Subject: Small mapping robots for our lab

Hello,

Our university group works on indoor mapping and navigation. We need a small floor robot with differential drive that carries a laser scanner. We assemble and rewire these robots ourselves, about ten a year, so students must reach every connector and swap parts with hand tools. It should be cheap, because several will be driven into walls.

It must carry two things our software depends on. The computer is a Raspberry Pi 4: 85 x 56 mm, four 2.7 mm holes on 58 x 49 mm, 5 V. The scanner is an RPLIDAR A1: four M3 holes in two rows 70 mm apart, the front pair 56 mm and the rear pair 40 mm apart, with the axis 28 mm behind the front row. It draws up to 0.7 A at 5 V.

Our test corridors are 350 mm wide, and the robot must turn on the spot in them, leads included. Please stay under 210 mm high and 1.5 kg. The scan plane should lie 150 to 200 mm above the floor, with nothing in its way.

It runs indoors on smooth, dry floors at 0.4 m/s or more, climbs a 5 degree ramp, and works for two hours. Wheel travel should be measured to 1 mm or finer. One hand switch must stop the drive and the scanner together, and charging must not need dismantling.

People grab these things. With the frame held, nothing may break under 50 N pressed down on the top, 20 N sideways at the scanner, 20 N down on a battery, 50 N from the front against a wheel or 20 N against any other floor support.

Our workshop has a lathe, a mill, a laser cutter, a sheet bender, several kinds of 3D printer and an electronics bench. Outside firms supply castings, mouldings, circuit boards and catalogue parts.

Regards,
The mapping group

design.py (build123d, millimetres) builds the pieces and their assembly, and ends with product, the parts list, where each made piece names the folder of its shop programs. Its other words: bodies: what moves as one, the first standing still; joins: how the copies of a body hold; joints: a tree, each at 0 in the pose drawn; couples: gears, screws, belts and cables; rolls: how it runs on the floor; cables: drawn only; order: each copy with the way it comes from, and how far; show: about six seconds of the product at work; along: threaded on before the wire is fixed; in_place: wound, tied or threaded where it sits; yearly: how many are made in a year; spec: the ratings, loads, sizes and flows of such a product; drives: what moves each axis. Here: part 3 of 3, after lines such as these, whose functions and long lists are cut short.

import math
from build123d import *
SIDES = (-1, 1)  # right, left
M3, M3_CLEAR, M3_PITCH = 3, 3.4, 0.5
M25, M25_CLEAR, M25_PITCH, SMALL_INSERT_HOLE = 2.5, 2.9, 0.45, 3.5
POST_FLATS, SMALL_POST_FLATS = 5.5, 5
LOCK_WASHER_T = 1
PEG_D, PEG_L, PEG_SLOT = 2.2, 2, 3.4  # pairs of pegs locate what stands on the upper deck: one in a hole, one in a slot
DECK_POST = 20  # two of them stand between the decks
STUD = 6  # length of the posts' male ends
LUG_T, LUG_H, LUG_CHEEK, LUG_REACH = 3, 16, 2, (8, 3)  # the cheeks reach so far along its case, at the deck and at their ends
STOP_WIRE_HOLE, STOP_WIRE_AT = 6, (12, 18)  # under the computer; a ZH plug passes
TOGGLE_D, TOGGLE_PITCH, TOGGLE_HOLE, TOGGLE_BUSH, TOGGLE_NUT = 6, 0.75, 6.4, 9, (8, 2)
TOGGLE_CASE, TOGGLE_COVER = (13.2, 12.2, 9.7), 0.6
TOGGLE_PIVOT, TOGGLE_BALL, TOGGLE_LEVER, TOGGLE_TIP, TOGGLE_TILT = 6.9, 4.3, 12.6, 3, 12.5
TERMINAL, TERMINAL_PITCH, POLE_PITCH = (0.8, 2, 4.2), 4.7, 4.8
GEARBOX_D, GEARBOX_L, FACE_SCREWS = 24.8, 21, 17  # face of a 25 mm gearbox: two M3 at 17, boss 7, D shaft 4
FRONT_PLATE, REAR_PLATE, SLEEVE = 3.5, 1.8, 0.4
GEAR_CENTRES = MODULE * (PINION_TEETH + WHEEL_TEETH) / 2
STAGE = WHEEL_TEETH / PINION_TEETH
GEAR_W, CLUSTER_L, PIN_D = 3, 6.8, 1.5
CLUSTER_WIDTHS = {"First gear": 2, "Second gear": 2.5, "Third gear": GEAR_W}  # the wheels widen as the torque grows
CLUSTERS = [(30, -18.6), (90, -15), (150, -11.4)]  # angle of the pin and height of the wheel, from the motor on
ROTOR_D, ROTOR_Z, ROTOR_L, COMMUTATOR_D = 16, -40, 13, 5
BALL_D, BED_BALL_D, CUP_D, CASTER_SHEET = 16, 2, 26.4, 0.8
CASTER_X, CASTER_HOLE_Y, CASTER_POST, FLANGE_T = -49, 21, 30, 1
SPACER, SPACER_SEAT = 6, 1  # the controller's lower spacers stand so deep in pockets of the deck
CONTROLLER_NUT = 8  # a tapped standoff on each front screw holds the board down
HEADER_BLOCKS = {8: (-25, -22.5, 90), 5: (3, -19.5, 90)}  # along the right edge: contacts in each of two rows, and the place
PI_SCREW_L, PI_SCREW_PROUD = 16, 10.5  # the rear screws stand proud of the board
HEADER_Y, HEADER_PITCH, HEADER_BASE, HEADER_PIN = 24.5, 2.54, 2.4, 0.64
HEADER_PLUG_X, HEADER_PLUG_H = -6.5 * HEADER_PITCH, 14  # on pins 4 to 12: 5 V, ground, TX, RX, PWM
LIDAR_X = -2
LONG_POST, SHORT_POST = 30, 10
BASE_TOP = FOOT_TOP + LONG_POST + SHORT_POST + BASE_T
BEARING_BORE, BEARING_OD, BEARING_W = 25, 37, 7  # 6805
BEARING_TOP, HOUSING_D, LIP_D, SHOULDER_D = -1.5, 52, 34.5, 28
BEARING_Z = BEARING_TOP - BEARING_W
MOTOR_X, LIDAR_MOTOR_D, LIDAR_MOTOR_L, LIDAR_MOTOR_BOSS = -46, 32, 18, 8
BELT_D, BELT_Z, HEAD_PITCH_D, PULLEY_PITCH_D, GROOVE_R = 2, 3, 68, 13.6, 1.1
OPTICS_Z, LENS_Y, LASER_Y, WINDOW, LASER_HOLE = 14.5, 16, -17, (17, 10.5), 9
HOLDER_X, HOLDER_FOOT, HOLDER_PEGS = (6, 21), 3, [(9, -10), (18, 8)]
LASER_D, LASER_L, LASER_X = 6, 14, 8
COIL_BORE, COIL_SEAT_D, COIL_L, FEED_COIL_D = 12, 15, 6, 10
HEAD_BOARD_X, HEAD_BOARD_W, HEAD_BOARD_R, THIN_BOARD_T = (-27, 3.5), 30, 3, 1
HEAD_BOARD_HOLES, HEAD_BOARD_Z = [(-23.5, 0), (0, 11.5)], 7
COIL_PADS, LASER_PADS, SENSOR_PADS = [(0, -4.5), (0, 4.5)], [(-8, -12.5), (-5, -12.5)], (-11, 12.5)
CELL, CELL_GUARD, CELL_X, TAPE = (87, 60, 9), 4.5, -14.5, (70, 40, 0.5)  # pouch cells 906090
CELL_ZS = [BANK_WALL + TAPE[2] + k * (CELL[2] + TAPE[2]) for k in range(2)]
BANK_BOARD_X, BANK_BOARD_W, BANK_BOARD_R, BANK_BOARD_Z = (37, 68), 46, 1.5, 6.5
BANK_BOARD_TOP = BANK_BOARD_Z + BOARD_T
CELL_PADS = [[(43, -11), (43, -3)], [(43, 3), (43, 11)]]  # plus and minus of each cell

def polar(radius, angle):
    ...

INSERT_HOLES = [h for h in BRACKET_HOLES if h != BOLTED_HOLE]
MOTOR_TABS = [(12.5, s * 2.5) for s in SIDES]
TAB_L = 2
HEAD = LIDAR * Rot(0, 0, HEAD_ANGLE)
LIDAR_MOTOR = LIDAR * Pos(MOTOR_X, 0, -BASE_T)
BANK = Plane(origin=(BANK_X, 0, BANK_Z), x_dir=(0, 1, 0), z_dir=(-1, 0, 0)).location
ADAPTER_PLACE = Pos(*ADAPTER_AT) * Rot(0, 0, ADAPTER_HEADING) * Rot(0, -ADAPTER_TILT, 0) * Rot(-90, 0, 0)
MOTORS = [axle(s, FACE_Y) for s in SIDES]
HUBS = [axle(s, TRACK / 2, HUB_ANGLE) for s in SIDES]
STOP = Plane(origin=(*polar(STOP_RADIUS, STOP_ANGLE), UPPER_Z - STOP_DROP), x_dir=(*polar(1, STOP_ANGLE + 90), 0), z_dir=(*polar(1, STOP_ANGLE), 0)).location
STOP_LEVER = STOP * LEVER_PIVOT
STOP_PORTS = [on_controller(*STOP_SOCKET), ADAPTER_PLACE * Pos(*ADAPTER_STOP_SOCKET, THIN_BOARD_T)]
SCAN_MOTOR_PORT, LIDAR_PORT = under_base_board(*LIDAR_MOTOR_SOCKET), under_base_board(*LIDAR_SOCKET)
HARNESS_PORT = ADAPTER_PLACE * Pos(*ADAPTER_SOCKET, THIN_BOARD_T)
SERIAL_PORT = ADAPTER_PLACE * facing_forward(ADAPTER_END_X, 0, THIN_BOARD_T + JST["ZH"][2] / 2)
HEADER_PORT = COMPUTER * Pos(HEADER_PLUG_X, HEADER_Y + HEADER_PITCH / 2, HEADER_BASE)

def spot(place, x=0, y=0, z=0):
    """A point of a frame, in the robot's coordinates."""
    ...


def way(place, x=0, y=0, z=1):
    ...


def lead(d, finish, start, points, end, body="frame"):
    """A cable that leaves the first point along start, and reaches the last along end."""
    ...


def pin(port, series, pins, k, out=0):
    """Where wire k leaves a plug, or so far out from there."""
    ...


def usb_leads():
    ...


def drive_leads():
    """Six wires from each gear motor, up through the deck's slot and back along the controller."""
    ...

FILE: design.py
def stop_leads():
    """The switch's lower pole goes to the controller; the upper one, through the deck and round the computer, to the adapter."""
    leads, (hx, hy), back = [], STOP_WIRE_AT, -TOGGLE_CASE[2] - TERMINAL[2]
    for k in range(2):
        lower, upper = [spot(STOP, (1 - k) * TERMINAL_PITCH, s * POLE_PITCH / 2, back) for s in SIDES]
        end = pin(STOP_PORTS[0], "ZH", 2, k)
        leads.append(lead(0.9, "yellow plastic", -way(STOP), [lower, (end.X + 5.5, end.Y + 2.5 - 2 * k, 79.5), end], (0, 0, -1)))
        x, end = hx - 0.7 + 1.4 * k, pin(STOP_PORTS[1], "ZH", 2, k)
        points = [upper, (x + 2, hy + 6, 87.5), (x, hy - 0.3, 93), (x, hy + 1.2, 100), (x, hy + 6, 102.3), (x, 28.5, 102.9), (x, 31.5, 108), (x - 2, 29.5, 118), (x - 6.5, 19.5, 128), (x - 9.5, 8, 134.5), end]
        leads.append(lead(0.9, "red plastic", -way(STOP), points, -way(STOP_PORTS[1])))
    return leads


def lidar_leads():
    leads = []
    for k, colour in enumerate(("yellow", "green", "red", "black", "white", "orange", "brown")):  # TX, RX, 5 V, ground; the motor's ground, PWM and 5 V
        a, b = pin(HARNESS_PORT, "ZH", 7, k), pin(LIDAR_PORT, "PH", 7, 6 - k)
        leads.append(lead(0.9, f"{colour} plastic", way(HARNESS_PORT), [a, (a + b) / 2 + Vector(0, -1, -4.5), b + Vector(2, -2.5, -5), b], -way(LIDAR_PORT)))
    sleeve = [(28.5, 14, 137), (26, 14, 129), (20.5, 14, 121), (11, 14, 114.5), (-1, 14, 113.5), (-10, 14, 117)]
    for k, colour in enumerate(("red", "black", "green", "yellow", "orange")):  # 5 V, ground, RX, TX, motor PWM
        a, b, (dy, dz) = pin(SERIAL_PORT, "ZH", 5, 4 - k), spot(HEADER_PORT, (k - 2) * HEADER_PITCH, 0, HEADER_PLUG_H), polar(0.8, 72 * k)
        points = [a, a + Vector(3, 5.5, 2.5 + 0.2 * k), (25, 15 + dy, 142 - 0.3 * k), *[(x, y + dy, z + dz) for x, y, z in sleeve], (b.X + 1, 15.5, 124.5), (b.X, 21.5, 128.5), b]
        leads.append(lead(0.9, f"{colour} plastic", way(SERIAL_PORT), points, (0, 0, -1)))
    leads.append(lead(3.2, "black plastic", (-0.2, 0, -1), sleeve, (-1, 0, 0.6)))
    for k, (colour, (x, y)) in enumerate(zip(("red", "black"), MOTOR_TABS)):
        a, b = spot(LIDAR_MOTOR, x, y, -LIDAR_MOTOR_L - TAB_L), pin(SCAN_MOTOR_PORT, "PH", 2, k)
        leads.append(lead(1, f"{colour} plastic", (0, 0, -1), [a, (a + b) / 2 + Vector(0, 0, -7), b], (0, 0, 1)))
    top = HEAD_BOARD_Z + THIN_BOARD_T
    for k, (colour, (x, y)) in enumerate(zip(("red", "black"), LASER_PADS)):
        points = [spot(HEAD, LASER_X, LASER_Y + 1.4 * k - 0.7, OPTICS_Z), spot(HEAD, 3, LASER_Y + 1.4 * k - 0.7, OPTICS_Z), spot(HEAD, x + 1.5, y - 1, OPTICS_Z - 2.5), spot(HEAD, x, y, top)]
        leads.append(lead(0.8, f"{colour} plastic", way(HEAD, -1, 0, 0), points, (0, 0, -1), "head"))
    x, y = SENSOR_PADS
    points = [spot(HEAD, HOLDER_X[0] - 1, LENS_Y, OPTICS_Z), spot(HEAD, x + 6, y + 1.5, OPTICS_Z), spot(HEAD, x, y, top)]
    leads.append(lead(1.6, "grey plastic", way(HEAD, -1, 0, 0), points, (0, 0, -1), "head"))
    for x, y in COIL_PADS:
        points = [spot(HEAD, x, math.copysign(COIL_BORE / 2 - 0.25, y), BEARING_TOP - 0.1), spot(HEAD, x, y, HEAD_BOARD_Z)]
        leads.append(lead(0.3, "copper", (0, 0, 1), points, (0, 0, 1), "head"))
    return leads


def cell_leads():
    leads, start = [], CELL_X + CELL[0] / 2 + CELL_GUARD
    for z, pads, face in zip(CELL_ZS, CELL_PADS, (BANK_BOARD_Z, BANK_BOARD_TOP)):
        for colour, (x, y) in zip(("red", "black"), pads):
            height = z + CELL[2] / 2
            if face == BANK_BOARD_TOP:
                leads.append(lead(1.4, f"{colour} plastic", way(BANK, 1, 0, 0), [spot(BANK, start, y, height), spot(BANK, x, y, face)], -way(BANK)))
            else:
                leads.append(lead(1.4, f"{colour} plastic", way(BANK, 1, 0, -0.4), [spot(BANK, start, y, height - 1), spot(BANK, x, y, face - 0.7)], way(BANK, 1, 0, 0.2)))
    return leads


# ---------------------------------------------------------------- product

def copies(name, *numbers):
    return [f"{name}-{n}" for n in numbers]

def bought(name, material, finish, grams, **more):
    return {"bought": name, "material": material, "finish": finish, "grams": grams, **more}


def made(folder, material, finish, **more):
    return {"folder": folder, "material": material, "finish": finish, **more}


def thread(start, end, male=False, d=M3, pitch=M3_PITCH):
    return {"male": male, "d": d, "pitch": pitch, "from": list(start), "to": list(end)}


def post(length, depth, stud=0, d=M3, pitch=M3_PITCH, flats=POST_FLATS, metal=False):
    material, finish, grams = ("aluminium 6061-T6", "aluminium", 0.064) if metal else ("nylon", "black plastic", 0.027)  # grams a millimetre
    lower = thread((0, 0, 0), (0, 0, -stud), True, d, pitch) if stud else thread((0, 0, 0), (0, 0, depth), False, d, pitch)
    name = f"male-female hexagon standoff M{d} x {length} + {stud}" if stud else f"hexagon standoff M{d} x {length}, female-female"
    return bought(f"{name}, {flats} across flats, {material}", material, finish, round(grams * length, 2), threads=[thread((0, 0, length), (0, 0, length - depth), False, d, pitch), lower])


def sems(finish):
    """The two pieces of a screw with a captive washer."""
    name = f"pan head screw M3 x 12 with captive spring washer, DIN 6900, {finish}"
    return bought(name, "steel", finish, 1, threads=[thread((0, 0, -LOCK_WASHER_T), (0, 0, -12), True)]), bought(name, "spring steel", finish, 0.1)


def put(names, origin=(0, 0, 1), travel=30, **more):
    return {"put": [names] if isinstance(names, str) else names, "from": [round(v, 4) for v in origin], "travel": travel, **more}


def steer(names, *path):
    return {"put": [names] if isinstance(names, str) else names, "path": [[round(v, 4) for v in move] for move in path]}


def with_nut(screw, nut):
    """A nut or a tapped spacer is run on to the screw first, and both go in as one."""
    name = f"{screw} with its nut".lower()
    return [{"group": name, "steps": [{"put": [screw]}, put(nut, BELOW)]}, put(f"@{name}")]


GEAR_MOTOR = "gear motor 25 mm, 12 V, 7800 rpm brushed motor, spur gearbox 32.3:1, 0.45 N m stall, 1.8 A, encoder 48 counts for 3.3 V logic"
BALL_CASTER = "ball castor 16, pressed steel cup, flange with 2 holes at 42, steel ball, 15 kg"
PI = "single-board computer Raspberry Pi 4 B, 5 V 3 A"
SCANNER = "laser scanner RPLIDAR A1M8, calibrated, class 1, 0.15 to 12 m, with its belt and brushed motor of 3100 rpm and 0.0068 N m stall, 5 V 0.7 A, serial line 3.3 V"
POWER_BANK = "power bank 12000 mAh, lithium polymer, USB-A out 5 V 3 A, micro-B in 5 V 2 A, with button, gauge, thermistor and protection against overload, short circuit and deep discharge"
SKATE_WHEEL = "skate wheel 70 x 24, polyurethane 80 A on a nylon core, seats 22 x 7"
LONG_HEADER, SHORT_HEADER = [f"pin header, female 2x{count}, 2.54 mm pitch, 8.5 mm high" for count in HEADER_BLOCKS]
MOTOR_DRIVER = "dual motor driver carrier TB6612FNG, 20 x 20, with pins, 2.5 to 13.5 V, 1.2 A a bridge, 3.2 A peak, logic 3.3 V"
TOGGLE = "toggle switch M6, on-on, DPDT, 3 A 250 V"
MOTOR_PARTS = ("Gearbox case", "Output bush", "Output shaft", "Motor can", "Motor magnets", "Brush cap", "Motor rotor", "Rotor winding", "Encoder board", "Encoder disc")
COMPUTER_PARTS = [f"Computer {name}-1" for name in ("board", "sockets", "chips", "ribbon sockets", "pins", "black tongues", "blue tongues")]
HEAD_PARTS = [f"{name}-1" for name in ("Turntable", "Bearing inner ring", "Head coil", "Tooth disc", "Optics holder", "Lens", "Lens filter", "Laser", "Line sensor", "Head board",
                                       "Lidar cap")] + copies("Cap screw", 1, 2, 3)
LIDAR_PARTS = [f"{name}-1" for name in ("Lidar base", "Bearing outer ring", "Bearing retainer", "Base board", "Base board parts", "Base board capacitor", "Feed coil", "Lidar socket",
                                        "Scan motor socket", "Scan motor plug", "Lidar motor", "Lidar motor shaft", "Pulley", "Belt")]
LIDAR_PARTS += copies("Base board screw", 1, 2, 3) + copies("Lidar motor screw", 1, 2) + HEAD_PARTS
BANK_PARTS = [f"Bank {name}-1" for name in ("shell", "lid", "board", "inlet", "button", "gauge")] + [f"{name}-{n}" for name in ("A socket", "Foam tape", "Pouch cell") for n in (1, 2)]
DRIVER_PARTS = [f"Driver {name}-1" for name in ("board", "parts", "pins")]
STOP_PARTS = [f"Stop switch {name}-1" for name in ("bush", "case", "terminals", "lever")]
DECK_INSERTS, COMPUTER_INSERTS = copies("Deck insert", *range(1, len(INSERT_HOLES) + 1)), copies("Small insert", 1, 2, 3, 4)
CONTROLLER_SOCKETS = [*copies("Encoder socket", 1, 2), *copies("Motor socket", 1, 2), "Battery socket-1", "Stop socket-1", "Barrel jack-1",
                      *[f"{size} header {part}-1" for size in ("Long", "Short") for part in ("block", "contacts")]]
ADAPTER_SOCKETS = ["Harness socket-1", "Serial socket-1", "Stop socket-2"]
BLACK, WHITE, CREAM, GREEN = "black plastic", "white plastic", "#ece6d6 plastic", "#14663a plastic"
BELOW, FORWARD, BEHIND = (0, 0, -1), (1, 0, 0), (-1, 0, 0)
SCAN_RATIO = HEAD_PITCH_D / PULLEY_PITCH_D
SCAN_SPEED = 5.5 * 360  # degrees a second; the motor gives 8.5 turns at its rated torque, and is pulsed down
WHEEL_RATED, WHEEL_STALL = 0.1, 0.27  # N m; stall is 1.08 A, from a pack at 8.1 V; a ramp of 5 degrees at 0.5 m/s2 asks 0.035
WHEEL_SPEED = 149 * 6  # unloaded at 7.4 V, 0.54 m/s; the robot pitches at 3 m/s2, so the controller ramps at 1.5, and coasts at a reset or stop

bodies = {
    "frame": ["Lower deck-1"],
    "head": HEAD_PARTS,
    "pulley": ["Pulley-1", "Lidar motor shaft-1"],
    "caster ball": ["Caster ball-1"],
    "stop lever": ["Stop switch lever-1"],
}
joints = [
    {"name": "scan", "type": "hinge", "on": "frame", "moves": "head", "at": [LIDAR_X, 0, BASE_TOP + BEARING_Z + BEARING_W / 2], "axis": [0, 0, 1]},
    {"name": "lidar motor", "type": "hinge", "on": "frame", "moves": "pulley", "at": list(spot(LIDAR_MOTOR)), "axis": [0, 0, 1]},
    {"name": "caster", "type": "ball", "on": "frame", "moves": "caster ball", "at": [CASTER_X, 0, BALL_D / 2], "axis": [0, 1, 0], "slack": True},
    {"name": "stop", "type": "hinge", "on": "frame", "moves": "stop lever", "at": [round(v, 4) for v in spot(STOP_LEVER)], "axis": [0, 0, 1], "range": [0, 2 * TOGGLE_TILT]},
]
couples = [{"follows": "lidar motor", "drive": "scan", "between": ["Pulley-1", "Turntable-1"], "belt": "Belt-1"}]
drives = [{"joint": "scan", "by": ["Lidar motor-1", "Lidar motor shaft-1"], "rated": 0.0012 * SCAN_RATIO, "peak": 0.0068 * SCAN_RATIO, "speed": SCAN_SPEED}]
drive_steps, wheel_steps = [], []
for n, (s, side, motor, hub_place) in enumerate(zip(SIDES, ("right", "left"), MOTORS, HUBS), 1):
    three, out = range(3 * n - 2, 3 * n + 1), (0, s, 0)
    clusters = [f"{name}-{n}" for name in CLUSTER_WIDTHS]
    bodies[f"{side} wheel"] = [f"{name}-{n}" for name in ("Tyre", "Wheel core", "Hub", "Hub plate", "Set screw", "Output shaft")] + copies("Hub screw", *three) + copies("Lock washer", *three)
    bodies[f"{side} rotor"] = [f"{name}-{n}" for name in ("Motor rotor", "Rotor winding", "Encoder disc")]
    bodies.update({f"{side} cluster {k}": [name] for k, name in enumerate(clusters, 1)})
    train = [(f"{side} rotor", f"Motor rotor-{n}", spot(motor, z=ROTOR_Z)),
             *[(f"{side} cluster {k + 1}", clusters[k], spot(motor, *polar(GEAR_CENTRES, a), z + CLUSTER_L / 2)) for k, (a, z) in enumerate(CLUSTERS)],
             (f"{side} wheel", f"Output shaft-{n}", spot(motor))]
    joints += [{"name": name, "type": "hinge", "on": "frame", "moves": name, "at": [round(v, 4) for v in at], "axis": [0, 1, 0]} for name, _, at in train[::-1]]
    couples += [{"follows": fast[0], "drive": slow[0], "ratio": -STAGE, "between": [fast[1], slow[1]]} for slow, fast in zip(train[::-1], train[-2::-1])]
    drives.append({"joint": f"{side} wheel", "by": [f"Motor can-{n}", f"Motor rotor-{n}"], "rated": WHEEL_RATED, "peak": WHEEL_STALL, "speed": WHEEL_SPEED})
    drive_steps += [steer([f"{name}-{n}" for name in MOTOR_PARTS] + clusters, (0, -s * 14, 0), (0, 0, -40)), put(copies("Face screw", 2 * n - 1, 2 * n), out, 15)]
    wheel_steps += [put(f"Hub-{n}", out, 15), put(f"Set screw-{n}", way(hub_place, 1, 0, 0), 12),
                    put([f"Wheel core-{n}", f"Tyre-{n}"], out), put(f"Hub plate-{n}", out, 15), put(copies("Hub screw", *three) + copies("Lock washer", *three), out, 20)]

(hub_screw, hub_washer), (lidar_screw, lidar_washer) = sems("zinc steel"), sems("blackened steel")
product = {
    "name": "Differential-drive lidar robot",
    "yearly": 10,
    "pieces": {
        "Lower deck": made("lower_deck", "PETG", WHITE),
        "Upper deck": made("upper_deck", "PETG", WHITE),
        "Right motor bracket": made("motor_bracket", "PETG", "#e6dcc4 plastic"),
        "Left motor bracket": made("motor_bracket", "PETG", BLACK),
        "Front foot": made("front_foot", "PA12", WHITE),
        "Rear plinth": made("rear_plinth", "PA12", WHITE),
        "Rear bridge": made("rear_bridge", "PA12", WHITE),
        "Hub": made("hub", "aluminium 6061-T6", "aluminium"),
        "Hub plate": made("hub_plate", "aluminium 6061-T6", "aluminium"),
        "Controller board": made("controller_board", "FR4", "#16233f plastic"),
        "Adapter board": made("adapter_board", "FR4", GREEN),
        "Wheel core": bought(SKATE_WHEEL, "nylon", BLACK, 26),
        "Tyre": bought(SKATE_WHEEL, "polyurethane rubber", BLACK, 48),
        "Gearbox case": bought(GEAR_MOTOR, "steel", "steel", 24, threads=[thread((a * FACE_SCREWS / 2, 0, 0), (a * FACE_SCREWS / 2, 0, -FRONT_PLATE)) for a in SIDES]),
        "Output bush": bought(GEAR_MOTOR, "sintered bronze", "bronze", 1.1),
        "Output shaft": bought(GEAR_MOTOR, "steel", "steel", 3.7),
        **{name: bought(GEAR_MOTOR, "steel", "steel", 0.3 + 0.5 * width) for name, width in CLUSTER_WIDTHS.items()},
        "Motor can": bought(GEAR_MOTOR, "steel", "zinc steel", 18),
        "Motor magnets": bought(GEAR_MOTOR, "ferrite", "dark grey plastic", 12),
        "Brush cap": bought(GEAR_MOTOR, "nylon, with carbon brushes", BLACK, 3),
        "Motor rotor": bought(GEAR_MOTOR, "steel", "steel", 14),
        "Rotor winding": bought(GEAR_MOTOR, "copper", "copper", 7),
        "Encoder board": bought(GEAR_MOTOR, "circuit board", GREEN, 2),
        "Encoder disc": bought(GEAR_MOTOR, "bonded magnet", BLACK, 1.4),
        "Caster cup": bought(BALL_CASTER, "steel", "zinc steel", 12),
        "Caster cover": bought(BALL_CASTER, "steel", "zinc steel", 6.5),
        "Caster bed": bought(BALL_CASTER, "bearing steel", "steel", 0.8),
        "Caster ball": bought(BALL_CASTER, "bearing steel", "chrome", 16.8),
        "Computer board": bought(PI, "circuit board", "#1c7a4a plastic", 17),
        "Computer sockets": bought(PI, "steel", "nickel", 20),
        "Computer chips": bought(PI, "plastic", BLACK, 5),
        "Computer ribbon sockets": bought(PI, "plastic", CREAM, 1),
        "Computer pins": bought(PI, "brass", "gold", 0.9),
        "Computer black tongues": bought(PI, "plastic", BLACK, 0.5),
        "Computer blue tongues": bought(PI, "plastic", "#2a6fc9 plastic", 0.5),
        "Memory card": bought("microSD card 32 GB", "plastic", BLACK, 0.3),
        "Lidar base": bought(SCANNER, "polycarbonate", BLACK, 27),
        "Bearing outer ring": bought(SCANNER, "bearing steel", "steel", 15),
        "Bearing inner ring": bought(SCANNER, "bearing steel", "steel", 7),
        "Bearing retainer": bought(SCANNER, "polycarbonate", BLACK, 2.2),
        "Base board": bought(SCANNER, "circuit board", GREEN, 7.5),
        "Base board parts": bought(SCANNER, "plastic", BLACK, 0.4),
        "Base board capacitor": bought(SCANNER, "aluminium", "aluminium", 0.4),
        "Base board screw": bought(SCANNER, "steel", "zinc steel", 0.5),
        "Feed coil": bought(SCANNER, "copper", "copper", 1.8),
        "Lidar socket": bought(SCANNER, "nylon", CREAM, 0.6),
        "Scan motor socket": bought(SCANNER, "nylon", CREAM, 0.2),
        "Scan motor plug": bought(SCANNER, "nylon", WHITE, 0.2),
        "Lidar motor": bought(SCANNER, "steel", "zinc steel", 44),
        "Lidar motor shaft": bought(SCANNER, "steel", "steel", 0.7),
        "Lidar motor screw": bought(SCANNER, "steel", "blackened steel", 0.4),
        "Pulley": bought(SCANNER, "acetal (POM)", BLACK, 1.4),
        "Belt": bought(SCANNER, "rubber EPDM", "black rubber", 0.8, flexible=True),
        "Turntable": bought(SCANNER, "polycarbonate", BLACK, 23),
        "Head coil": bought(SCANNER, "copper", "copper", 2),
        "Tooth disc": bought(SCANNER, "polycarbonate", BLACK, 1.4),
        "Optics holder": bought(SCANNER, "aluminium", "black paint", 11),
        "Lens": bought(SCANNER, "glass, in a plastic barrel", BLACK, 1.3),
        "Lens filter": bought(SCANNER, "glass", "#3a1420 plastic", 0.1),
        "Laser": bought(SCANNER, "brass", "black paint", 2),
        "Line sensor": bought(SCANNER, "circuit board", GREEN, 0.5),
        "Head board": bought(SCANNER, "circuit board", GREEN, 2.5),
        "Lidar cap": bought(SCANNER, "polycarbonate", BLACK, 14),
        "Cap screw": bought(SCANNER, "steel", "blackened steel", 0.4),
        "Bank shell": bought(POWER_BANK, "ABS", WHITE, 33),
        "Bank lid": bought(POWER_BANK, "ABS", WHITE, 14.5),
        "Bank board": bought(POWER_BANK, "circuit board", GREEN, 6),
        "A socket": bought(POWER_BANK, "stainless steel 304", "nickel", 1.8),
        "Bank inlet": bought(POWER_BANK, "stainless steel 304", "nickel", 0.3),
        "Bank button": bought(POWER_BANK, "ABS", WHITE, 0.2),
        "Bank gauge": bought(POWER_BANK, "polycarbonate", "clear", 0.2),
        "Pouch cell": bought(POWER_BANK, "foil pouch, lithium polymer", "silver foil", 99),
        "Foam tape": bought(POWER_BANK, "foam", "grey plastic", 0.3),
        "Stop switch bush": bought(TOGGLE, "brass", "nickel", 2.1, threads=[thread((0, 0, 0.5), (0, 0, TOGGLE_BUSH), True, TOGGLE_D, TOGGLE_PITCH)]),
        "Stop switch case": bought(TOGGLE, "thermoset plastic", BLACK, 1.9),
        "Stop switch lever": bought(TOGGLE, "brass", "chrome", 0.9),
        "Stop switch terminals": bought(TOGGLE, "brass", "tinned", 0.36),
        "Stop switch nut": bought("thin panel nut M6x0.75, hexagon 8, 2 thick, brass", "brass", "nickel", 0.4, threads=[thread((0, 0, 0), (0, 0, TOGGLE_NUT[1]), False, TOGGLE_D, TOGGLE_PITCH)]),
        "Motor battery": bought("lithium polymer pack 2S, 7.4 V, 1000 mAh, with balancing protection board and thermistor", "foil pouch, lithium polymer", "#1d4a9c plastic", 60),
        "Battery pad": bought("self-adhesive hook-and-loop pad 16 x 32 x 3.5", "fabric", "black fabric", 0.8),
        "Post strap": bought("hook-and-loop strap 20 x 200", "fabric", "black fabric", 2.5),
        "Bank strap": bought("hook-and-loop strap 25 x 250", "fabric", "black fabric", 4),
        "Encoder socket": bought("JST ZH socket, 4 pins, 1 A", "nylon", CREAM, 0.2),
        "Encoder plug": bought("JST ZH plug, 4 pins, 1 A", "nylon", WHITE, 0.2),
        "Serial socket": bought("JST ZH socket, 5 pins, side entry, 1 A", "nylon", CREAM, 0.2),
        "Serial plug": bought("JST ZH plug, 5 pins, 1 A", "nylon", WHITE, 0.2),
        "Harness socket": bought("JST ZH socket, 7 pins, 1 A", "nylon", CREAM, 0.3),
        "Harness plug": bought("JST ZH plug, 7 pins, 1 A", "nylon", WHITE, 0.3),
        "Lidar plug": bought("JST PH plug, 7 pins, 2 A", "nylon", WHITE, 0.5),
        "Stop socket": bought("JST ZH socket, 2 pins, 1 A", "nylon", CREAM, 0.1),
        "Stop plug": bought("JST ZH plug, 2 pins, 1 A", "nylon", WHITE, 0.1),
        "Motor socket": bought("JST PH socket, 2 pins, 2 A", "nylon", CREAM, 0.2),
        "Motor plug": bought("JST PH plug, 2 pins, 2 A", "nylon", WHITE, 0.2),
        "Battery socket": bought("JST XH socket, 3 pins, 3 A", "nylon", WHITE, 0.5),
        "Battery plug": bought("JST XH plug, 3 pins, 3 A", "nylon", WHITE, 0.4),
        "Long header block": bought(LONG_HEADER, "pbt, glass-filled", BLACK, 0.6),
        "Long header contacts": bought(LONG_HEADER, "phosphor bronze, gold flash", "gold", 0.08),
        "Short header block": bought(SHORT_HEADER, "pbt, glass-filled", BLACK, 0.38),
        "Short header contacts": bought(SHORT_HEADER, "phosphor bronze, gold flash", "gold", 0.05),
        "Driver board": bought(MOTOR_DRIVER, "circuit board", "#a3201c plastic", 1.3),
        "Driver parts": bought(MOTOR_DRIVER, "plastic", BLACK, 0.5),
        "Driver pins": bought(MOTOR_DRIVER, "brass", "tinned", 0.45),
        "Header plug": bought("crimp plug, 5 pins, 2.54 pitch, 2 A", "nylon", BLACK, 0.6),
        "Barrel jack": bought("DC socket 5.5 x 2.1 for boards, with break contact, 3 A", "plastic", BLACK, 1.5),
        "Micro socket": bought("USB socket, micro-B, for boards, 2 A", "stainless steel 304", "nickel", 0.3),
        "A plug shell": bought("USB plug, USB-A, moulded on its cable, 3 A", "stainless steel 304", "nickel", 1.3),
        "A plug grip": bought("USB plug, USB-A, moulded on its cable, 3 A", "pvc", WHITE, 5),
        "C plug shell": bought("USB plug, USB-C, moulded on its cable, 3 A", "stainless steel 304", "nickel", 0.3),
        "C plug grip": bought("USB plug, USB-C, moulded on its cable, 3 A", "pvc", WHITE, 2.5),
        "Micro plug shell": bought("USB plug, micro-B, moulded on its cable, 2 A", "stainless steel 304", "nickel", 0.2),
        "Micro plug grip": bought("USB plug, micro-B, moulded on its cable, 2 A", "pvc", WHITE, 2.5),
        "Lower post": post(DECK_POST, 8),
        "Upper post": post(DECK_POST, 8, STUD),
        "Caster post": post(CASTER_POST, 10),
        "Long lidar post": post(LONG_POST, 8, STUD, metal=True),
        "Rear lidar post": post(LONG_POST, 10, metal=True),
        "Short lidar post": post(SHORT_POST, 7, STUD, metal=True),
        "Insert": {"bought": "INSERT M3x4"},
        "Deck insert": {"bought": "INSERT M3x4"},
        "Small insert": {"bought": "INSERT M2.5x3"},
        "Spacer": bought("hexagon spacer M3 x 7, bore 3.2, nylon", "nylon", BLACK, 0.14),
        "Tapped spacer": bought("hexagon standoff M3 x 6, tapped through, 5.5 across flats, nylon", "nylon", BLACK, 0.13, threads=[thread((0, 0, 0), (0, 0, SPACER))]),
        "Computer spacer": post(SPACER, 4.5, STUD, M25, M25_PITCH, SMALL_POST_FLATS),
        "Controller standoff": bought("hexagon standoff M3 x 8, tapped through, 5.5 across flats, nylon", "nylon", BLACK, 0.17, threads=[thread((0, 0, 0), (0, 0, CONTROLLER_NUT))]),
        "Hub screw": hub_screw, "Lock washer": hub_washer,
        "Lidar screw": lidar_screw, "Black lock washer": lidar_washer,
        # Screws of brackets, motors and hubs that have no lock washer are bought with a nylon locking patch
        "Post screw": {"bought": "ISO7045 M3x12", "finish": "blackened steel"},
        "Black screw": {"bought": "ISO7045 M3x8", "finish": "blackened steel"},
        "Bright screw": {"bought": "ISO7045 M3x8"},
        "Bracket bolt": {"bought": "ISO7045 M3x12", "finish": "blackened steel"},
        "Face screw": {"bought": "ISO7045 M3x6"},
        "Long controller screw": {"bought": "ISO7045 M3x25"},
        "Short controller screw": {"bought": "ISO7045 M3x20", "finish": "blackened steel"},
        "Bridge screw": {"bought": "ISO7045 M3x25"},
        "Long computer screw": bought("countersunk screw ISO 7046, M2.5 x 16, cross recess", "steel", "zinc steel", 0.6, threads=[thread((0, 0, -1.5), (0, 0, -PI_SCREW_L), True, M25, M25_PITCH)]),
        "Thin nut": {"bought": "ISO4035 M2.5"},
        "Short computer screw": {"bought": "ISO7380 M2.5x5"},
        "Set screw": {"bought": "ISO4026 M3x6"},
        "Nut": {"bought": "ISO4032 M3"},
        "Foot screw": {"bought": "TAPPING 2.9x13", "finish": "blackened steel"},
    },
    "bodies": bodies,
    "joins": [
        # The inserts' knurls are melted in with a hot tip
        *[[name, "Lower deck-1", "press"] for name in DECK_INSERTS], *[[name, "Upper deck-1", "press"] for name in COMPUTER_INSERTS],
        *[[f"Insert-{n}", f"Front foot-{n}", "press"] for n in (1, 2)],
        *[[name, "Controller board-1", "solder"] for name in (*CONTROLLER_SOCKETS, "Micro socket-1", "Driver pins-1")],
        *[[name, "Adapter board-1", "solder"] for name in ADAPTER_SOCKETS],
        # Plugs and card are held by the springs of their contacts, and pull out by hand
        *[[f"{kind} plug-{n}", f"{kind} socket-{n}", "press"] for kind, count in (("Encoder", 2), ("Motor", 2), ("Stop", 2), ("Battery", 1), ("Harness", 1), ("Serial", 1), ("Lidar", 1))
          for n in range(1, count + 1)],
        ["A plug shell-1", "Computer sockets-1", "press"], ["A plug shell-2", "A socket-1", "press"], ["C plug shell-1", "Computer sockets-1", "press"],
        ["Micro plug shell-1", "Micro socket-1", "press"], ["Header plug-1", "Computer pins-1", "press"], ["Memory card-1", "Computer sockets-1", "press"],
        ["Battery pad-1", "Upper deck-1", "glue"], ["Battery pad-1", "Motor battery-1", "glue"],  # the pack peels off with its half of the pad
        *[[name, "Computer board-1", "solder"] for name in COMPUTER_PARTS[1:4]],
        *[[name, "Computer sockets-1", "press"] for name in COMPUTER_PARTS[5:]],
        # The straps close on themselves by their hooks, and open by hand
        ["Post strap-1", "Rear lidar post-1", "tie"], ["Post strap-1", "Rear lidar post-2", "tie"], ["Bank strap-1", "Post strap-1", "tie"], ["Bank strap-1", "Bank shell-1", "tie"],
    ],
    "joints": joints,
    "couples": couples,
    "drives": drives,
    "rolls": {"along": [1, 0, 0], "wheels": [["right wheel", "Tyre-1"], ["left wheel", "Tyre-2"], ["caster.turn", "Caster ball-1"]]},
    # Logic rail, 5 V 3 A: power bank, with its own button and cut-offs > white lead > computer (1.2 A).
    #   Computer > cream lead > controller's logic (0.1 A), which gives 3.3 V to both wheel encoders: blue, green, and the channels on yellow and white.
    #   Computer's header > black lead > adapter board > red leads > stop switch > fuse 1 A > seven-wire harness > lidar (0.7 A at most). Its serial line and PWM are at 3.3 V.
    #   Inside the lidar: base board > red and black leads > lidar motor (0.5 A at stall); feed coil > head coil > head board > laser and line sensor.
    #   No wire crosses the joint: the supply goes up by induction, and the range comes down the axis as light.
    # Motor rail, 7.4 V 2 A at stall: motor battery > red and black leads > fuse 3 A > switched transistor > bought motor driver TB6612FNG (two bridges, 1.2 A each, 3.2 A peak)
    #   > red and black leads > each gear motor (1.15 A at stall on a full pack). There are no brakes and no fan.
    #   The controller switches a motor off whose encoder stands still for a second. In a reset the driver is in standby, and the motors coast.
    # Stop: the toggle at the front left rim cuts all three drives and the laser. One pole opens the motor rail's transistor (yellow leads), the other the lidar's 5 V (red leads).
    # Charging: 9 to 20 V at the barrel jack > step-down charger, 8.4 V 0.67 A, which reads the pack's thermistor (white lead) > the same fuse > pack.
    #   A plug in the jack opens the motor rail. The bank charges at its micro socket, in about 7 hours.
    "cables": usb_leads() + drive_leads() + stop_leads() + lidar_leads() + cell_leads(),
    "order": [
        {"put": ["Lower deck-1"]}, put(DECK_INSERTS, BELOW, 10),
        put(["Right motor bracket-1", "Left motor bracket-1"], BELOW),
        put(copies("Black screw", 1, 2, 3) + copies("Bright screw", 1, 2, 3, 4), BELOW),
        put("Bracket bolt-1"), put("Nut-1", BELOW),
        put(copies("Post screw", 1, 2, 3, 4), BELOW), put(copies("Lower post", 1, 2, 3, 4)),
        {"group": "controller", "steps": [{"put": ["Controller board-1"]}, put(CONTROLLER_SOCKETS), put(DRIVER_PARTS), put("Micro socket-1", BELOW)]},
        put(copies("Spacer", 1, 2, 3, 4)), put("@controller"),
        put(copies("Short controller screw", 1, 2), BELOW), put(copies("Controller standoff", 1, 2)),
        *[step for n in (1, 2) for step in with_nut(f"Long controller screw-{n}", f"Tapped spacer-{n}")], put(copies("Caster post", 1, 2), BELOW),
        put([f"Caster {name}-1" for name in ("cup", "cover", "bed", "ball")], BELOW), put(copies("Black screw", 4, 5), BELOW),
        *drive_steps, *wheel_steps,
        put([*copies("Encoder plug", 1, 2), *copies("Motor plug", 1, 2)]), put(["Micro plug shell-1", "Micro plug grip-1"], FORWARD),
        put(copies("Upper post", 1, 2, 3, 4)),
        {"group": "upper deck", "steps": [
            {"put": ["Upper deck-1"]},
            put(COMPUTER_INSERTS, BELOW, 10), put(copies("Computer spacer", 1, 2, 3, 4)), put(COMPUTER_PARTS), put(copies("Short computer screw", 1, 2)),
            *[step for n in (1, 2) for step in with_nut(f"Long computer screw-{n}", f"Thin nut-{n}")], put("Memory card-1", BEHIND, 50),
            *[steer(f"Front foot-{n}", (0, 0, PEG_L + 0.5), (0, s * 15, 0)) for n, s in enumerate(SIDES, 1)], put("Rear plinth-1"), put("Rear bridge-1"),
            put(copies("Insert", 1, 2), travel=10), put(copies("Foot screw", 1, 2), BELOW),
            put(copies("Bridge screw", 1, 2), BELOW), put(copies("Rear lidar post", 1, 2)),
            steer(STOP_PARTS, -TOGGLE_BUSH * way(STOP), -TOGGLE_LEVER * way(STOP_LEVER), (0, 0, -20)),
            steer("Stop switch nut-1", (TOGGLE_BUSH - LUG_T) * way(STOP), 20 * way(STOP_LEVER)), put("Battery pad-1", BELOW)]},
        put("@upper deck"), put(copies("Post screw", 5, 6, 7, 8)), steer("Stop plug-1", (0, 0, 10), (0, 60, 0)),
        steer("Motor battery-1", (0, 0, -1.5), (-45, 0, 0)), steer("Battery plug-1", (0, 0, 10), (0, -60, 0)),
        put(copies("Long lidar post", 1, 2)), put(copies("Short lidar post", 1, 2, 3, 4)), put("Header plug-1"),
        {"group": "adapter", "steps": [
            {"put": ["Adapter board-1"]}, put(ADAPTER_SOCKETS, way(ADAPTER_PLACE), 10),
            put(["Harness plug-1", "Stop plug-2"], way(ADAPTER_PLACE), 10), put("Serial plug-1", way(SERIAL_PORT), 10)]},
        put("@adapter"),  # it hangs on its leads
        {"group": "lidar", "steps": [{"put": LIDAR_PARTS}, put("Lidar plug-1", BELOW, 10)]},
        put("@lidar"), put(copies("Lidar screw", 1, 2, 3, 4) + copies("Black lock washer", 1, 2, 3, 4)),
        {"put": ["Post strap-1"], "in_place": "wound"}, put(BANK_PARTS, BEHIND), {"put": ["Bank strap-1"], "in_place": "wound"},
        put(["A plug shell-1", "A plug grip-1"], FORWARD), put(["A plug shell-2", "A plug grip-2"], (0, 1, 0)), put(["C plug shell-1", "C plug grip-1"], (0, -1, 0)),
    ],
    "show": [
        {"move": {"scan": 360}, "seconds": 1, "steady": True},
        {"move": {"roll": 330, "scan": 1260}, "seconds": 2.5, "steady": True},
        {"move": {"scan": 1620}, "seconds": 1, "steady": True},
        {"move": {"roll": 0, "scan": 2340}, "seconds": 2, "steady": True},
    ],
    "spec": {
        "grams": 1300, "volts": 7.4, "run_hours": 2,
        # It carries no payload: the loads are a hand that presses or pushes it, a knock on a wheel or the caster, and the motors at stall.
        # The push on the bank tries straps and posts with the decks held; the bank hangs behind the caster, and from 9 N there the free robot rocks back
        "loads": [{"on": "Lidar cap-1", "newtons": 50, "way": BELOW}, {"on": "Lidar base-1", "newtons": 20, "way": (0, 1, 0)}, {"on": "Bank shell-1", "newtons": 20, "way": BELOW},
                  {"on": "Tyre-1", "newtons": 50, "way": BEHIND}, {"on": "Caster cup-1", "newtons": 20, "way": BEHIND},
                  *[{"joint": f"{side} wheel", "newton_metres": WHEEL_STALL} for side in ("right", "left")]],
    },
}
